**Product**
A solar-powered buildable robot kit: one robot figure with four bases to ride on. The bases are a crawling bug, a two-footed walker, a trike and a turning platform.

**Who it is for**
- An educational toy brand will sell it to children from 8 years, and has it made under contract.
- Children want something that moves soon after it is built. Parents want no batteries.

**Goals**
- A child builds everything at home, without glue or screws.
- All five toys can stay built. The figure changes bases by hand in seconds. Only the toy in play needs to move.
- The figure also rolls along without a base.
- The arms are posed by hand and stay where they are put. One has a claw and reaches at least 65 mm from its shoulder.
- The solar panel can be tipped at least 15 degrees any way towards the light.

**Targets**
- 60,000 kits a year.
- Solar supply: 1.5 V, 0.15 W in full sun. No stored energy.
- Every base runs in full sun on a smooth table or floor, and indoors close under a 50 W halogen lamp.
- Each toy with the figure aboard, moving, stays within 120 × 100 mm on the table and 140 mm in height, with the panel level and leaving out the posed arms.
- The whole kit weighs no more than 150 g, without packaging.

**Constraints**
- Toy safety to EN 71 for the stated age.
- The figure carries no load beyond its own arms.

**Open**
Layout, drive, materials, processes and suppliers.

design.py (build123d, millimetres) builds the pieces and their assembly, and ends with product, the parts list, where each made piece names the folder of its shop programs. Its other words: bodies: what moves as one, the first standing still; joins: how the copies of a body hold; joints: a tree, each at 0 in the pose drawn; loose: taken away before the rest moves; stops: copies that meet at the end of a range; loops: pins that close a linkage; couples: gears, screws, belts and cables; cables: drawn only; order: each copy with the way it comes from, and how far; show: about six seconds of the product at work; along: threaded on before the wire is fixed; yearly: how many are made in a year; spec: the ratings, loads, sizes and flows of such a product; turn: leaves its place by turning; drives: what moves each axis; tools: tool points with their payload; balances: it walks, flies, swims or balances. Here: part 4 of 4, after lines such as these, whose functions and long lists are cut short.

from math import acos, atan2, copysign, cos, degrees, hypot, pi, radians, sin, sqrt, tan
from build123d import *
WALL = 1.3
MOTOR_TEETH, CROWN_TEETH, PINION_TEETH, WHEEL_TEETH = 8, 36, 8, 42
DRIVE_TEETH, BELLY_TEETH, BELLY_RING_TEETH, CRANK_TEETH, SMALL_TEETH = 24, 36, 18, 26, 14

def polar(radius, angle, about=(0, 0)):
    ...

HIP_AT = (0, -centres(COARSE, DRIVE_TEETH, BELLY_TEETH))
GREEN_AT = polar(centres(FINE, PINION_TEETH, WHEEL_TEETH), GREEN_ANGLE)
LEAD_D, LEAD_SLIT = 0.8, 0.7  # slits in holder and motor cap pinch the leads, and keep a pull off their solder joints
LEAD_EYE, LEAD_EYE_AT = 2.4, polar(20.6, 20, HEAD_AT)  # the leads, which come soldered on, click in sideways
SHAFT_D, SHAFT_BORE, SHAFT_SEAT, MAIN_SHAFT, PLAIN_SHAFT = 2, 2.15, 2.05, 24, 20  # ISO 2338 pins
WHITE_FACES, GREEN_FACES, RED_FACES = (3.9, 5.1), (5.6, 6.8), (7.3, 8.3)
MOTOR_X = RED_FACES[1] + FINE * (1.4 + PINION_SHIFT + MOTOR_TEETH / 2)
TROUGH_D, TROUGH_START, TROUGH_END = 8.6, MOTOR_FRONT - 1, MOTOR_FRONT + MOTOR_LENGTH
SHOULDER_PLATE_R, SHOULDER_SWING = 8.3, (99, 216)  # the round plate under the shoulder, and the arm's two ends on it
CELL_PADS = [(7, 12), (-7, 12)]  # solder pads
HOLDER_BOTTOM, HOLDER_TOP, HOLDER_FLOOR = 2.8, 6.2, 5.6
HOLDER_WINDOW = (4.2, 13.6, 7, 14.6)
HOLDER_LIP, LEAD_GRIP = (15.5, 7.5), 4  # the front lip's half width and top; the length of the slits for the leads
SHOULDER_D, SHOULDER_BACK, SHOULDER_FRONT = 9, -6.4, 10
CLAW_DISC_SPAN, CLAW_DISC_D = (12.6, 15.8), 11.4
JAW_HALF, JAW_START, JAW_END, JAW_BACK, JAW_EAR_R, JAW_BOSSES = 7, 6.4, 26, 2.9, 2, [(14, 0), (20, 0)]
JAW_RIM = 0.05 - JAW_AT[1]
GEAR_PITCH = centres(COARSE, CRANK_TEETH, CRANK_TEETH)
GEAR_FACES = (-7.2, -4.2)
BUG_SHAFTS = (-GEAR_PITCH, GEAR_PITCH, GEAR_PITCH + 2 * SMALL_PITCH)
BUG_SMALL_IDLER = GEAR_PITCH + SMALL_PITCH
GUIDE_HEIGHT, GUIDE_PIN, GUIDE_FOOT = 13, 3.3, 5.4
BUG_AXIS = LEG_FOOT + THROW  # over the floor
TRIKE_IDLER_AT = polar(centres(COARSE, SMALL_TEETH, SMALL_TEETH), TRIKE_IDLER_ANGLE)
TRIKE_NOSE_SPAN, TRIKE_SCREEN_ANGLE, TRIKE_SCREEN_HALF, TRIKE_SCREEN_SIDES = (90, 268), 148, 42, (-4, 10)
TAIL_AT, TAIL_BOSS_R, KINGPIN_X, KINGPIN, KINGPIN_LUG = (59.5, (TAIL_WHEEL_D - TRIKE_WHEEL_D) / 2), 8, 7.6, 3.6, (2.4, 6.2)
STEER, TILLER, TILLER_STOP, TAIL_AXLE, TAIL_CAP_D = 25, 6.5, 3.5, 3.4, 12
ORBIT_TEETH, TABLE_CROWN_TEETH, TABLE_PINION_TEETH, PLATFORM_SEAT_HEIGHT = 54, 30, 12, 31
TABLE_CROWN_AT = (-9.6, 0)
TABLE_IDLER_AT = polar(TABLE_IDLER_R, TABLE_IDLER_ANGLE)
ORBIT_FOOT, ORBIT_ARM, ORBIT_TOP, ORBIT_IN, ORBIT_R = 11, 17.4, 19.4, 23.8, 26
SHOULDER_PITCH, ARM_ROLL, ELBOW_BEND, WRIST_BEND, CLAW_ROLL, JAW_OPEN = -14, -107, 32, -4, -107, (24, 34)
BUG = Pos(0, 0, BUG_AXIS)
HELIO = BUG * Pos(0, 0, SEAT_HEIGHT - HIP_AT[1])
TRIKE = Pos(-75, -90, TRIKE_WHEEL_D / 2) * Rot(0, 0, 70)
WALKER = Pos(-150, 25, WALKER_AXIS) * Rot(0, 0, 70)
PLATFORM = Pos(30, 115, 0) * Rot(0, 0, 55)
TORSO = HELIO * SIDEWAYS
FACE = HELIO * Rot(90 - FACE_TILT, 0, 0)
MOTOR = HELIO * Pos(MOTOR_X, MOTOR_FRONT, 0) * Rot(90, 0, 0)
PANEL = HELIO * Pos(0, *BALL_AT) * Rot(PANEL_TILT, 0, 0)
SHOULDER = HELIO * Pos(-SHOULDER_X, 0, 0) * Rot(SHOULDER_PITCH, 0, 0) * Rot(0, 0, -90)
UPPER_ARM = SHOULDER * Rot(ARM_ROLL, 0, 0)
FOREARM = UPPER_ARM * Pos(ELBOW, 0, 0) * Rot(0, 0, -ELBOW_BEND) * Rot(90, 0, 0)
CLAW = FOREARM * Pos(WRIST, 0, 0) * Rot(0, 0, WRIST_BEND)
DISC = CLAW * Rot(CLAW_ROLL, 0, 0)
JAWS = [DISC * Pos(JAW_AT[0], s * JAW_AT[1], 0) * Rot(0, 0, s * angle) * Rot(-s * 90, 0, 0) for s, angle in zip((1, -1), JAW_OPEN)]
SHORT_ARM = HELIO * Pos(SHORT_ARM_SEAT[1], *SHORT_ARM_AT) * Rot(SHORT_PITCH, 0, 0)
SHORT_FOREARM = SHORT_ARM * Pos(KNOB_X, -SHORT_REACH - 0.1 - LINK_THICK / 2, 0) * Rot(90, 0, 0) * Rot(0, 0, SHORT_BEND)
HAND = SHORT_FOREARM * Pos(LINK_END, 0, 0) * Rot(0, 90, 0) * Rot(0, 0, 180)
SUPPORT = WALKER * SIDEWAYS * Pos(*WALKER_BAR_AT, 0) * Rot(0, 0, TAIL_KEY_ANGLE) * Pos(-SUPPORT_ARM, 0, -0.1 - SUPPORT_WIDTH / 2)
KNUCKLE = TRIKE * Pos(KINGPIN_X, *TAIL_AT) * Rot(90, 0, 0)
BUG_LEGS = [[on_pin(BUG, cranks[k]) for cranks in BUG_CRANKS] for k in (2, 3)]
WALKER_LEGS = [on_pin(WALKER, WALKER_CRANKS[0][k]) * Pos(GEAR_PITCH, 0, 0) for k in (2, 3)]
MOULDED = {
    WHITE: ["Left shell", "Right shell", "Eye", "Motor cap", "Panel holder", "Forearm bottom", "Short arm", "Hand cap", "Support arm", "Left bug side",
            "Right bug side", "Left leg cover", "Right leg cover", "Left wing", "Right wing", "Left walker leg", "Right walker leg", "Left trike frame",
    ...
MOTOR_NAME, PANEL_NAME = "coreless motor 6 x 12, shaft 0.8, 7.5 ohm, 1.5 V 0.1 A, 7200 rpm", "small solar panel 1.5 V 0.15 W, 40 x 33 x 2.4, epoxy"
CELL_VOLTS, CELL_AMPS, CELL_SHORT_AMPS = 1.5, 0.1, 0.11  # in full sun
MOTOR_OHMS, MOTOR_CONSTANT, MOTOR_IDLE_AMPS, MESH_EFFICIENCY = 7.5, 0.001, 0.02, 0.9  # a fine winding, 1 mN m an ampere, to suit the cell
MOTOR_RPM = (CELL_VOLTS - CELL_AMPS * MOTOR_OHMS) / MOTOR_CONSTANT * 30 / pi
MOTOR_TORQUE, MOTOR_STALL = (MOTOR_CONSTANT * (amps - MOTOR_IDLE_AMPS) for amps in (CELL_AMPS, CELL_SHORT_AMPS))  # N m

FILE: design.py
REDUCTION = CROWN_TEETH / MOTOR_TEETH * (WHEEL_TEETH / PINION_TEETH) ** 2 * BELLY_TEETH / DRIVE_TEETH
STRIDE = 360 * CRANK_TEETH / BELLY_RING_TEETH  # degrees of the belly wheel for one turn of the cranks
BEAT = 3 * STRIDE / 4
LEG_NAMES = [(side, where, k) for side in ("Left", "Right") for k, where in enumerate(("front", "middle", "rear"), 1)]
BODIES = {
    "frame": [],
    "rotor": ["Motor shaft-1", "Motor pinion-1"], "red gear": ["Red crown gear-1"], "green gear": ["Green gear-1"],
    "main shaft": ["Main shaft-1", "White gear-1", "Drive gear-1"], "belly wheel": ["Belly wheel-1"],
    "panel": ["Panel holder-1", "Solar panel-1"],
    "shoulder": ["Shoulder-1"], "upper arm": ["Upper arm-1"], "elbow": ["Forearm bottom-1", "Forearm top-1"], "wrist": ["Claw hub-1"],
    "claw roll": ["Claw disc-1"], "tube jaw": ["Tube jaw-1"], "pin jaw": ["Pin jaw-1"],
    "short shoulder": ["Short arm-1"], "short elbow": ["Short forearm-1", "Small claw-1", "Hand cap-1"],
    "bug idler": ["Idler-1"], "bug small idler": ["Small idler-1"],
    "front cranks": ["Front crankshaft-1", "Crank gear-1", "Crank-1", "Crank-2"],
    "middle cranks": ["Short crankshaft-1", "Crank gear-2", "Crank-3", "Crank-4"],
    "rear cranks": ["Short crankshaft-2", "Crank gear-3", "Crank-5", "Crank-6"],
    **{f"{side.lower()} {where} leg": [f"{side} leg plate-{k}", f"{side} leg cover-{k}"] for side, where, k in LEG_NAMES},
    "walker": ["Left walker frame-1", "Right walker frame-1", "Bumper-1", "Canopy-1", "Left wing-1", "Right wing-1", "Left wing pane-1", "Right wing pane-1",
               "Support arm-1"],
    "walker idler": ["Idler-2"], "support wheel": ["Support wheel-1"],
    "walker front cranks": ["Long crankshaft-1", "Walker gear-1", "Walker crank-1", "Walker crank-2"],
    "walker rear cranks": ["Long crankshaft-2", "Walker gear-2", "Walker crank-3", "Walker crank-4"],
    "walker left leg": ["Left walker leg-1", "Foot rail-1", "Foot rod-1", "Foot rod-2"],
    "walker right leg": ["Right walker leg-1", "Foot rail-2", "Foot rod-3", "Foot rod-4"],
    "trike": ["Left trike frame-1", "Right trike frame-1", "Trike screen-1"], "trike idler": ["Small idler-2"],
    "trike axle": ["Trike axle-1", "Axle gear-1", "Trike wheel-1", "Trike wheel-2", "Hub cap-1", "Hub cap-2"],
    "steering": ["Steering knuckle-1", "Tail cap-1"], "tail wheel": ["Tail wheel-1"],
    "platform": ["Dish-1", "Platform seat-1"], "platform crown": ["Platform crown gear-1"], "platform idler": ["Idler-3"], "orbit": ["Orbit ring-1"],
}
CRANKSHAFTS = ["Front crankshaft-1", "Short crankshaft-1", "Short crankshaft-2", "Long crankshaft-1", "Long crankshaft-2"]
BOTH = [(1, "Left"), (2, "Right")]
PRESSED = [
    # Helio
    ("Right shell-1", "Left shell-1"), ("Visor-1", "Left shell-1"), ("Face plate-1", "Visor-1"), ("Eye-1", "Face plate-1"), ("Eye-2", "Face plate-1"),
    *((copy, f"{side} shell-1") for k, side in BOTH for copy in (f"{side} window ring-1", f"Head window-{k}", f"Hip ring-{k}")),
    ("Motor-1", "Left shell-1"), ("Motor cap-1", "Left shell-1"), ("Motor pinion-1", "Motor shaft-1"),
    ("White gear-1", "Main shaft-1"),
    ("Forearm top-1", "Forearm bottom-1"), ("Small claw-1", "Short forearm-1"), ("Hand cap-1", "Short forearm-1"),
    # Crank drives
    *zip(("Crank gear-1", "Crank gear-2", "Crank gear-3", "Walker gear-1", "Walker gear-2"), CRANKSHAFTS),
    *((f"Crank-{2 * k + n}", shaft) for k, shaft in enumerate(CRANKSHAFTS[:3]) for n in (1, 2)),
    *((f"Walker crank-{2 * k + n}", shaft) for k, shaft in enumerate(CRANKSHAFTS[3:]) for n in (1, 2)),
    # Bug
    ("Right bug side-1", "Left bug side-1"),
    *((copy, f"{side} bug side-1") for k, side in BOTH for copy in ("Bug screen-1", f"Side pane-{k}", f"Trim ring-{k}", f"Round cap-{k}")),
    *((f"{side} leg cover-{k}", f"{side} leg plate-{k}") for side, _, k in LEG_NAMES),
    # Walker
    ("Right walker frame-1", "Left walker frame-1"), ("Canopy-1", "Bumper-1"),
    *((copy, f"{side} walker frame-1") for _, side in BOTH for copy in ("Bumper-1", f"{side} wing-1")),
    *((f"{side} wing pane-1", f"{side} wing-1") for _, side in BOTH),
    *((copy, f"Foot rail-{k}") for k, side in BOTH for copy in (f"{side} walker leg-1", f"Foot rod-{2 * k - 1}", f"Foot rod-{2 * k}")),
    # Trike and platform
    ("Right trike frame-1", "Left trike frame-1"), ("Axle gear-1", "Trike axle-1"), ("Tail cap-1", "Steering knuckle-1"), ("Platform seat-1", "Dish-1"),
    *(("Trike screen-1", f"{side} trike frame-1") for _, side in BOTH),
    *(pair for k, _ in BOTH for pair in ((f"Trike wheel-{k}", "Trike axle-1"), (f"Hub cap-{k}", f"Trike wheel-{k}"))),
]
SNAPPED = [
    ("Short arm-1", "Left shell-1"), ("Short forearm-1", "Short arm-1"), ("Shoulder-1", "Right shell-1"), ("Upper arm-1", "Shoulder-1"),
    ("Claw disc-1", "Claw hub-1"), ("Tube jaw-1", "Claw disc-1"), ("Pin jaw-1", "Claw disc-1"), ("Solar panel-1", "Panel holder-1"),
    ("Left shell-1", "Left bug side-1"), ("Right shell-1", "Right bug side-1"),  # Helio lifts out by hand, and clicks into any base
    *((f"{side} leg plate-{k}", f"Crank-{2 * k - (side == 'Left')}") for side, _, k in LEG_NAMES),
    *((f"{side} walker leg-1", f"Walker crank-{k + n}") for k, side in BOTH for n in (0, 2)),
    ("Support wheel-1", "Support arm-1"), ("Support arm-1", "Left walker frame-1"), ("Support arm-1", "Right walker frame-1"),
    ("Steering knuckle-1", "Left trike frame-1"), ("Platform crown gear-1", "Dish-1"),
]
STOPS = {
    "shoulder": [(end - 180 - SHOULDER_PITCH, "Shoulder-1", "Right shell-1") for end in SHOULDER_SWING],
    "elbow": [(-127, "Forearm bottom-1", "Upper arm-1"), (63, "Forearm top-1", "Upper arm-1")],
    "wrist": [(-87, "Claw hub-1", "Forearm bottom-1"), (95, "Claw hub-1", "Forearm bottom-1")],
    "pin jaw": [(-51, "Pin jaw-1", "Tube jaw-1"), (133, "Pin jaw-1", "Forearm bottom-1")],
    "tube jaw": [(-54, "Tube jaw-1", "Pin jaw-1"), (123, "Tube jaw-1", "Forearm top-1")],
    "short shoulder": [(-87, "Short forearm-1", "Left shell-1"), (177, "Short forearm-1", "Left shell-1")],
    "short elbow": [(-156, "Small claw-1", "Visor-1"), (111, "Small claw-1", "Left shell-1")],
    "steering": [(-STEER, "Steering knuckle-1", "Left trike frame-1"), (STEER, "Steering knuckle-1", "Left trike frame-1")],
}


def point(place, *at):
    return [round(v, 3) for v in (place * Pos(*at or (0, 0, 0))).position]


def way(place, *direction):
    return [round(v, 5) for v in (place * Pos(*direction)).position - place.position]


def hinge(name, on, place, axis=(0, 0, 1), at=(0, 0, 0), **more):
    """A joint that moves the body of the same name."""
    return {"name": name, "type": "hinge", "on": on, "moves": name, "at": point(place, *at), "axis": way(place, *axis), **more}


def set_by_hand(name, on, place, axis, at, grip, **more):
    """A hinge whose tight or ribbed pin holds it against the copy grip. It runs from stop to stop, or all round."""
    ends = {"range": [angle for angle, _, _ in STOPS[name]]} if name in STOPS else {}
    return hinge(name, on, place, axis, at, holds_by=[BODIES[name][0], grip], **ends, **more)


def gears(follows, drive, ratio, *between):
    return {"follows": follows, "drive": drive, "ratio": ratio, "between": list(between)}


def put(copies, place, direction, travel=25):
    return {"put": [copies] if isinstance(copies, str) else copies, "from": way(place, *direction), "travel": travel}


def built(name, first, *steps):
    """A group that is put together aside, beginning with its first piece."""
    return {"group": name, "steps": [{"put": [first] if isinstance(first, str) else first}, *steps]}


def lead(pad, side):
    """One lead: from its pad under the cell, along the holder's slit, in a slack loop to the eye behind the head, down the back and into the cap's slit."""
    y, z, back = LEAD_EYE_AT[0] + 0.45 * side, LEAD_EYE_AT[1], TROUGH_END + 5.5
    route = [((2.5 * side - 7, y + 2.5 - side, z + 4.5 + side), (0, 0, -1)), ((-0.5, y, z), X), ((2.6, y, z), X), ((5.6, y + 0.6, z - 4), (0, 0.2, -1)),
             ((3.2, y + 3.4, 6 - side), (-0.1, 0.6, -1)), ((MOTOR_X - 3.5, back + side, -1.2 * side), X),
             ((MOTOR_X, TROUGH_END + 2, -1.2 * side), (0, -1, 0)), ((MOTOR_X, TROUGH_END, -1.2 * side), (0, -1, 0))]
    level, sill = HOLDER_FLOOR - WALL / 2, HOLDER_WINDOW[2]
    gripped = [((*pad, HOLDER_FLOOR), (0, -1, -0.5)), ((pad[0], sill - 0.5, level), (0, -1, 0)), ((pad[0], sill - LEAD_GRIP, level - 3), (0, 0, -1))]
    return [*(["panel", point(PANEL, *at), way(PANEL, *heading)] for at, heading in gripped),
            *(["frame", point(HELIO, *at), list(heading)] for at, heading in route)]


X, LEFT, RIGHT, UP, OUT, BACK = (1, 0, 0), (1, 0, 0), (-1, 0, 0), (0, 0, 1), (0, 0, 1), (0, 0, -1)

product = {
    "name": "Toy solar robot kit with a figure and four bases",
    "yearly": 60000,
    "pieces": {
        **{name: {"folder": name.lower().replace(" ", "_"), "material": material, "finish": finish} for (material, finish), names in MOULDED.items()
           for name in names},
        "Walker gear": {"folder": "crank_gear", "material": "ABS", "finish": "white plastic"},
        "Motor": {"bought": MOTOR_NAME, "material": "steel, nickel plated", "finish": "nickel", "grams": 1.4},
        "Motor shaft": {"bought": MOTOR_NAME, "material": "stainless steel", "finish": "steel", "grams": 0.07},
        "Solar panel": {"bought": PANEL_NAME, "material": "silicon, fibreglass and epoxy", "finish": "#0b1560 plastic", "grams": 4.6},
        "Main shaft": {"bought": f"ISO2338 {SHAFT_D}x{MAIN_SHAFT}"},
        "Plain shaft": {"bought": f"ISO2338 {SHAFT_D}x{PLAIN_SHAFT}"},
    },
    "bodies": BODIES,
    "joins": [[*pair, "press"] for pair in PRESSED] + [[*pair, "snap"] for pair in SNAPPED],
    "joints": [
        hinge("belly wheel", "frame", TORSO, at=(*HIP_AT, 0)),
        hinge("main shaft", "frame", TORSO), hinge("green gear", "frame", TORSO, at=(*GREEN_AT, GREEN_FACES[0])),
        hinge("red gear", "frame", TORSO, at=(0, 0, RED_FACES[0])), hinge("rotor", "frame", MOTOR),
        # The ball has no stop about its neck; the leads have slack for this range, and are gripped at both ends
        {**hinge("panel", "frame", PANEL, holds_by=["Panel holder-1", "Left shell-1"]), "type": "ball",
         "range": {"tilt": [-25, 25], "lean": [-22, 44], "turn": [-45, 45]}},
        set_by_hand("shoulder", "frame", SHOULDER, (0, 1, 0), (0, SHOULDER_D / 2 + 2, 0), "Right shell-1",
                    after={"belly wheel": 260, "upper arm": 60, "elbow": 30}),
        set_by_hand("upper arm", "shoulder", UPPER_ARM, X, (6, 0, 0), "Shoulder-1"),
        set_by_hand("elbow", "upper arm", FOREARM, (0, -1, 0), (0, 0, 0), "Upper arm-1", after={"upper arm": 40, "shoulder": -40}),
        set_by_hand("wrist", "elbow", CLAW, UP, (0, 0, 0), "Forearm bottom-1", after={"upper arm": 180}),
        set_by_hand("claw roll", "wrist", DISC, X, (CLAW_DISC_SPAN[0] + 1, 0, 0), "Claw hub-1"),
        set_by_hand("pin jaw", "claw roll", JAWS[0], (0, -1, 0), (0, 0, 0), "Claw disc-1"),
        set_by_hand("tube jaw", "claw roll", JAWS[1], (0, -1, 0), (0, 0, 0), "Claw disc-1", after={"upper arm": 110}),
        set_by_hand("short shoulder", "frame", SHORT_ARM, X, (-1, 0, 0), "Left shell-1"),
        set_by_hand("short elbow", "short shoulder", SHORT_FOREARM, UP, (0, 0, 0), "Short arm-1"),
        hinge("bug idler", "frame", BUG, X, (GEAR_FACES[0], 0, 0)), hinge("bug small idler", "frame", BUG, X, (GEAR_FACES[0], BUG_SMALL_IDLER, 0)),
        *[hinge(f"{where} cranks", "frame", BUG, X, (0, y, 0)) for where, y in zip(("front", "middle", "rear"), BUG_SHAFTS)],
        *[hinge(f"{side.lower()} {where} leg", f"{where} cranks", BUG_LEGS[side == "Right"][k - 1]) for side, where, k in LEG_NAMES],
        # The three empty bases are joined to nothing: they stand on the floor, and are lifted away
        *[{**hinge(name, "frame", place), "type": "slide", "range": [0, 40], "loose": True}
          for name, place in (("walker", WALKER), ("trike", TRIKE), ("platform", PLATFORM))],
        hinge("walker idler", "walker", WALKER, X, (GEAR_FACES[0], 0, 0)), hinge("support wheel", "walker", SUPPORT),
        hinge("walker front cranks", "walker", WALKER, X, (0, -GEAR_PITCH, 0)), hinge("walker rear cranks", "walker", WALKER, X, (0, GEAR_PITCH, 0)),
        *[hinge(f"walker {side} leg", "walker front cranks", leg, at=(-GEAR_PITCH, 0, 0)) for side, leg in zip(("left", "right"), WALKER_LEGS)],
        hinge("trike idler", "trike", TRIKE, X, (0, *TRIKE_IDLER_AT)), hinge("trike axle", "trike", TRIKE, X),
        set_by_hand("steering", "trike", KNUCKLE, (0, 1, 0), (0, sum(KINGPIN_LUG) / 2, 0), "Left trike frame-1"),
        hinge("tail wheel", "steering", TRIKE, X, (0, *TAIL_AT)),
        hinge("platform crown", "platform", PLATFORM, at=(*TABLE_CROWN_AT, ORBIT_FOOT)),
        hinge("platform idler", "platform", PLATFORM, at=(*TABLE_IDLER_AT, ORBIT_FOOT)),
        hinge("orbit", "platform", PLATFORM, at=(0, 0, ORBIT_FOOT)),
    ],
    "stops": [{"joint": joint, "at": angle, "between": pair} for joint, ends in STOPS.items() for angle, *pair in ends],
    "loops": [
        *[{"between": [f"{side.lower()} {where} leg", "frame"], "type": "slot", "axis": [1, 0, 0], "along": [0, 0, 1],
           "at": [point(BUG_LEGS[side == "Right"][k - 1])[0], BUG_SHAFTS[k - 1], BUG_AXIS + GUIDE_HEIGHT]} for side, where, k in LEG_NAMES],
        *[{"between": [f"walker {side} leg", "walker rear cranks"], "at": point(leg, GEAR_PITCH, 0, 0), "axis": way(WALKER, *X)}
          for side, leg in zip(("left", "right"), WALKER_LEGS)],
    ],
    "couples": [
        gears("main shaft", "belly wheel", -BELLY_TEETH / DRIVE_TEETH, "Drive gear-1", "Belly wheel-1"),
        gears("green gear", "main shaft", -WHEEL_TEETH / PINION_TEETH, "Green gear-1", "White gear-1"),
        gears("red gear", "green gear", -WHEEL_TEETH / PINION_TEETH, "Red crown gear-1", "Green gear-1"),
        gears("rotor", "red gear", -CROWN_TEETH / MOTOR_TEETH, "Motor pinion-1", "Red crown gear-1"),
        gears("bug idler", "belly wheel", -BELLY_RING_TEETH / CRANK_TEETH, "Idler-1", "Belly wheel-1"),
        gears("front cranks", "bug idler", -1, "Crank gear-1", "Idler-1"), gears("middle cranks", "bug idler", -1, "Crank gear-2", "Idler-1"),
        gears("bug small idler", "middle cranks", -CRANK_TEETH / SMALL_TEETH, "Small idler-1", "Crank gear-2"),
        gears("rear cranks", "bug small idler", -SMALL_TEETH / CRANK_TEETH, "Crank gear-3", "Small idler-1"),
        gears("walker front cranks", "walker idler", -1, "Walker gear-1", "Idler-2"),
        gears("walker rear cranks", "walker idler", -1, "Walker gear-2", "Idler-2"),
        gears("trike axle", "trike idler", -1, "Axle gear-1", "Small idler-2"),
        gears("platform idler", "platform crown", -TABLE_PINION_TEETH / CRANK_TEETH, "Idler-3", "Platform crown gear-1"),
        gears("orbit", "platform idler", CRANK_TEETH / ORBIT_TEETH, "Orbit ring-1", "Idler-3"),
    ],
    "drives": [{"joint": "belly wheel", "by": ["Motor-1", "Motor shaft-1"], "rated": round(MOTOR_TORQUE * REDUCTION * MESH_EFFICIENCY**4, 4),
                "peak": round(MOTOR_STALL * REDUCTION * MESH_EFFICIENCY**4, 4), "speed": round(6 * MOTOR_RPM / REDUCTION)}],
    "tools": [{"on": "Pin jaw-1", "at": point(JAWS[0], JAW_END - 1, 0, JAW_RIM + 2.5), "payload_kg": 0}],  # the claw is posed by hand, and has no rated load
    "balances": True,  # it walks, rocking from one set of three legs to the other
    # Supply: one rail, 1.5 V at 0.1 A from the solar cell. Its red and black leads go straight to the motor, the only load.
    # There is no driver, switch, sensor or stop button: shade stops the robot.
    "cables": [{"d": LEAD_D, "finish": f"{colour} plastic", "through": lead(pad, side)} for colour, pad, side in zip(("black", "red"), CELL_PADS, (1, -1))],
    # Motor, pinion, leads and cell come from their supplier as one set, and are fitted without unsoldering
    "order": [
        built("bug", "Left bug side-1", put(["Side pane-1", "Trim ring-1", "Round cap-1"], BUG, LEFT, 15),
              *[built(shaft, shaft, put(f"Crank gear-{k}", BUG, RIGHT)) for k, shaft in enumerate(CRANKSHAFTS[:3], 1)],
              *[put(f"@{shaft}", BUG, RIGHT, 50) for shaft in CRANKSHAFTS[:3]],
              put(["Idler-1", "Small idler-1"], BUG, RIGHT), put("Bug screen-1", BUG, RIGHT, 45),
              built("right side", "Right bug side-1", put(["Side pane-2", "Trim ring-2", "Round cap-2"], BUG, RIGHT, 15)), put("@right side", BUG, RIGHT),
              put(["Crank-1", "Crank-3", "Crank-5"], BUG, LEFT, 15), put(["Crank-2", "Crank-4", "Crank-6"], BUG, RIGHT, 15),
              *[step for side, where, k in LEG_NAMES for out in [LEFT if side == "Left" else RIGHT] for step in (
                  built(f"{side} {where} leg", f"{side} leg plate-{k}", put(f"{side} leg cover-{k}", BUG, out, 10)),
                  put(f"@{side} {where} leg", BUG, out, 15))]),
        {"put": ["@bug"]},
        built("Helio", "Left shell-1", put("Head window-1", HELIO, RIGHT), put("Red crown gear-1", HELIO, RIGHT), put("Plain shaft-1", HELIO, RIGHT),
              put("Green gear-1", HELIO, RIGHT),
              built("main shaft", "Main shaft-1", put("White gear-1", HELIO, LEFT, 15)),  # pressed to a gauge at the factory
              put("@main shaft", HELIO, RIGHT, 30), put("Drive gear-1", HELIO, RIGHT, 15), put("Belly wheel-1", HELIO, RIGHT),
              built("right half", "Right shell-1", put("Head window-2", HELIO, LEFT)), put("@right half", HELIO, RIGHT),
              built("motor", ["Motor-1", "Motor shaft-1"], put("Motor pinion-1", MOTOR, OUT, 10)), put("@motor", MOTOR, BACK, 20),
              put(["Left window ring-1", "Hip ring-1"], HELIO, LEFT, 12), put(["Right window ring-1", "Hip ring-2"], HELIO, RIGHT, 12),
              put("Motor cap-1", MOTOR, BACK, 10),
              built("helmet", "Face plate-1", put(["Eye-1", "Eye-2"], FACE, OUT, 8), put("Visor-1", FACE, OUT)), put("@helmet", FACE, OUT, 30),
              built("panel", "Panel holder-1", put(["Solar panel-1"], PANEL, UP, 10)), put("@panel", PANEL, UP, 15),
              built("short arm", "Short forearm-1", put("Small claw-1", HAND, OUT, 10), put("Hand cap-1", HAND, OUT, 10),
                    put("Short arm-1", SHORT_FOREARM, BACK, 12)), put("@short arm", HELIO, LEFT, 12),
              built("long arm", "Forearm bottom-1", put("Upper arm-1", FOREARM, UP), put("Claw hub-1", FOREARM, UP), put("Forearm top-1", FOREARM, UP, 12),
                    put("Claw disc-1", DISC, BACK, 15),
                    put("Tube jaw-1", JAWS[1], OUT, 15), put("Pin jaw-1", JAWS[0], OUT, 15), put("Shoulder-1", SHOULDER, (-1, 0, 0), 15)),
                    put("@long arm", HELIO, RIGHT, 15)),
        put("@Helio", BUG, UP, 50),
        built("walker", "Left walker frame-1",
              *[built(f"walker shaft {k}", f"Long crankshaft-{k}", put(f"Walker gear-{k}", WALKER, RIGHT, 30)) for k in (1, 2)],
              put("@walker shaft 1", WALKER, RIGHT, 60), put("@walker shaft 2", WALKER, RIGHT, 60), put("Idler-2", WALKER, RIGHT),
              built("nose", "Bumper-1", put("Canopy-1", WALKER, UP, 30)), {"put": ["@nose"], "path": [way(WALKER, -3, 0, 0), way(WALKER, 0, -25, 0)]},
              put("Right walker frame-1", WALKER, RIGHT, 35),
              *[step for k, side, out, back in ((1, "Left", LEFT, RIGHT), (2, "Right", RIGHT, LEFT)) for step in (
                  built(f"{side} wing", f"{side} wing-1", put(f"{side} wing pane-1", WALKER, back, 10)), put(f"@{side} wing", WALKER, out, 15),
                  put([f"Walker crank-{k}", f"Walker crank-{2 + k}"], WALKER, out, 12),
                  built(f"{side} foot", f"Foot rail-{k}", put([f"Foot rod-{2 * k - 1}", f"Foot rod-{2 * k}"], WALKER, UP, 10),
                        put(f"{side} walker leg-1", WALKER, UP, 10)), put(f"@{side} foot", WALKER, out, 60))],
              built("support", "Support arm-1", put("Support wheel-1", SUPPORT, OUT, 10)), put("@support", SUPPORT, (-1, 0, 0), 12)),
        put("@walker", WALKER, UP, 40),
        built("trike", "Left trike frame-1", built("axle", "Trike axle-1", put("Axle gear-1", TRIKE, RIGHT, 30)), put("@axle", TRIKE, RIGHT, 45),
              put("Small idler-2", TRIKE, RIGHT),
              {"put": ["Trike screen-1"], "path": [way(TRIKE, -3, 0, 0), way(TRIKE, 0, *polar(15, TRIKE_SCREEN_ANGLE))]},
              put("Right trike frame-1", TRIKE, RIGHT, 30),
              *[step for k, out in ((1, LEFT), (2, RIGHT)) for step in (put(f"Trike wheel-{k}", TRIKE, out, 12), put(f"Hub cap-{k}", TRIKE, out, 8))],
              put("Steering knuckle-1", TRIKE, (0, 0, -1), 20), put("Tail wheel-1", TRIKE, RIGHT, 20), put("Tail cap-1", TRIKE, RIGHT, 10)),
        put("@trike", TRIKE, UP, 40),
        built("platform", "Dish-1", put("Idler-3", PLATFORM, UP, 20), put("Orbit ring-1", PLATFORM, UP, 20), put("Platform crown gear-1", PLATFORM, UP, 40),
              put("Platform seat-1", PLATFORM, UP, 35)),
        put("@platform", PLATFORM, UP, 40),
    ],
    "show": [{"move": {"belly wheel": BEAT * k, "walker idler": -BEAT * k * BELLY_RING_TEETH / CRANK_TEETH,
                       "trike idler": -BEAT * k * BELLY_TEETH / SMALL_TEETH, "platform crown": BEAT * k * BELLY_TEETH / TABLE_CROWN_TEETH, **pose},
              "seconds": 1.7, "steady": True} for k, pose in enumerate((
        {"panel.lean": 20, "pin jaw": 1 - JAW_OPEN[0], "tube jaw": 1 - JAW_OPEN[1], "short shoulder": -50},
        {"upper arm": 100, "elbow": 25, "claw roll": 90, "short elbow": 50, "steering": 20},
        {"shoulder": -55, "wrist": 35, "pin jaw": 20, "tube jaw": 10, "panel.lean": 0, "short shoulder": 40},
        {"shoulder": 0, "upper arm": 40, "elbow": 0, "wrist": 0, "claw roll": 0, "pin jaw": 0, "tube jaw": 0, "short shoulder": 0, "short elbow": 0,
         "steering": 0}), 1)],
    "spec": {"grams": 125, "volts": CELL_VOLTS, "watts": round(CELL_VOLTS * CELL_AMPS, 2)},
}
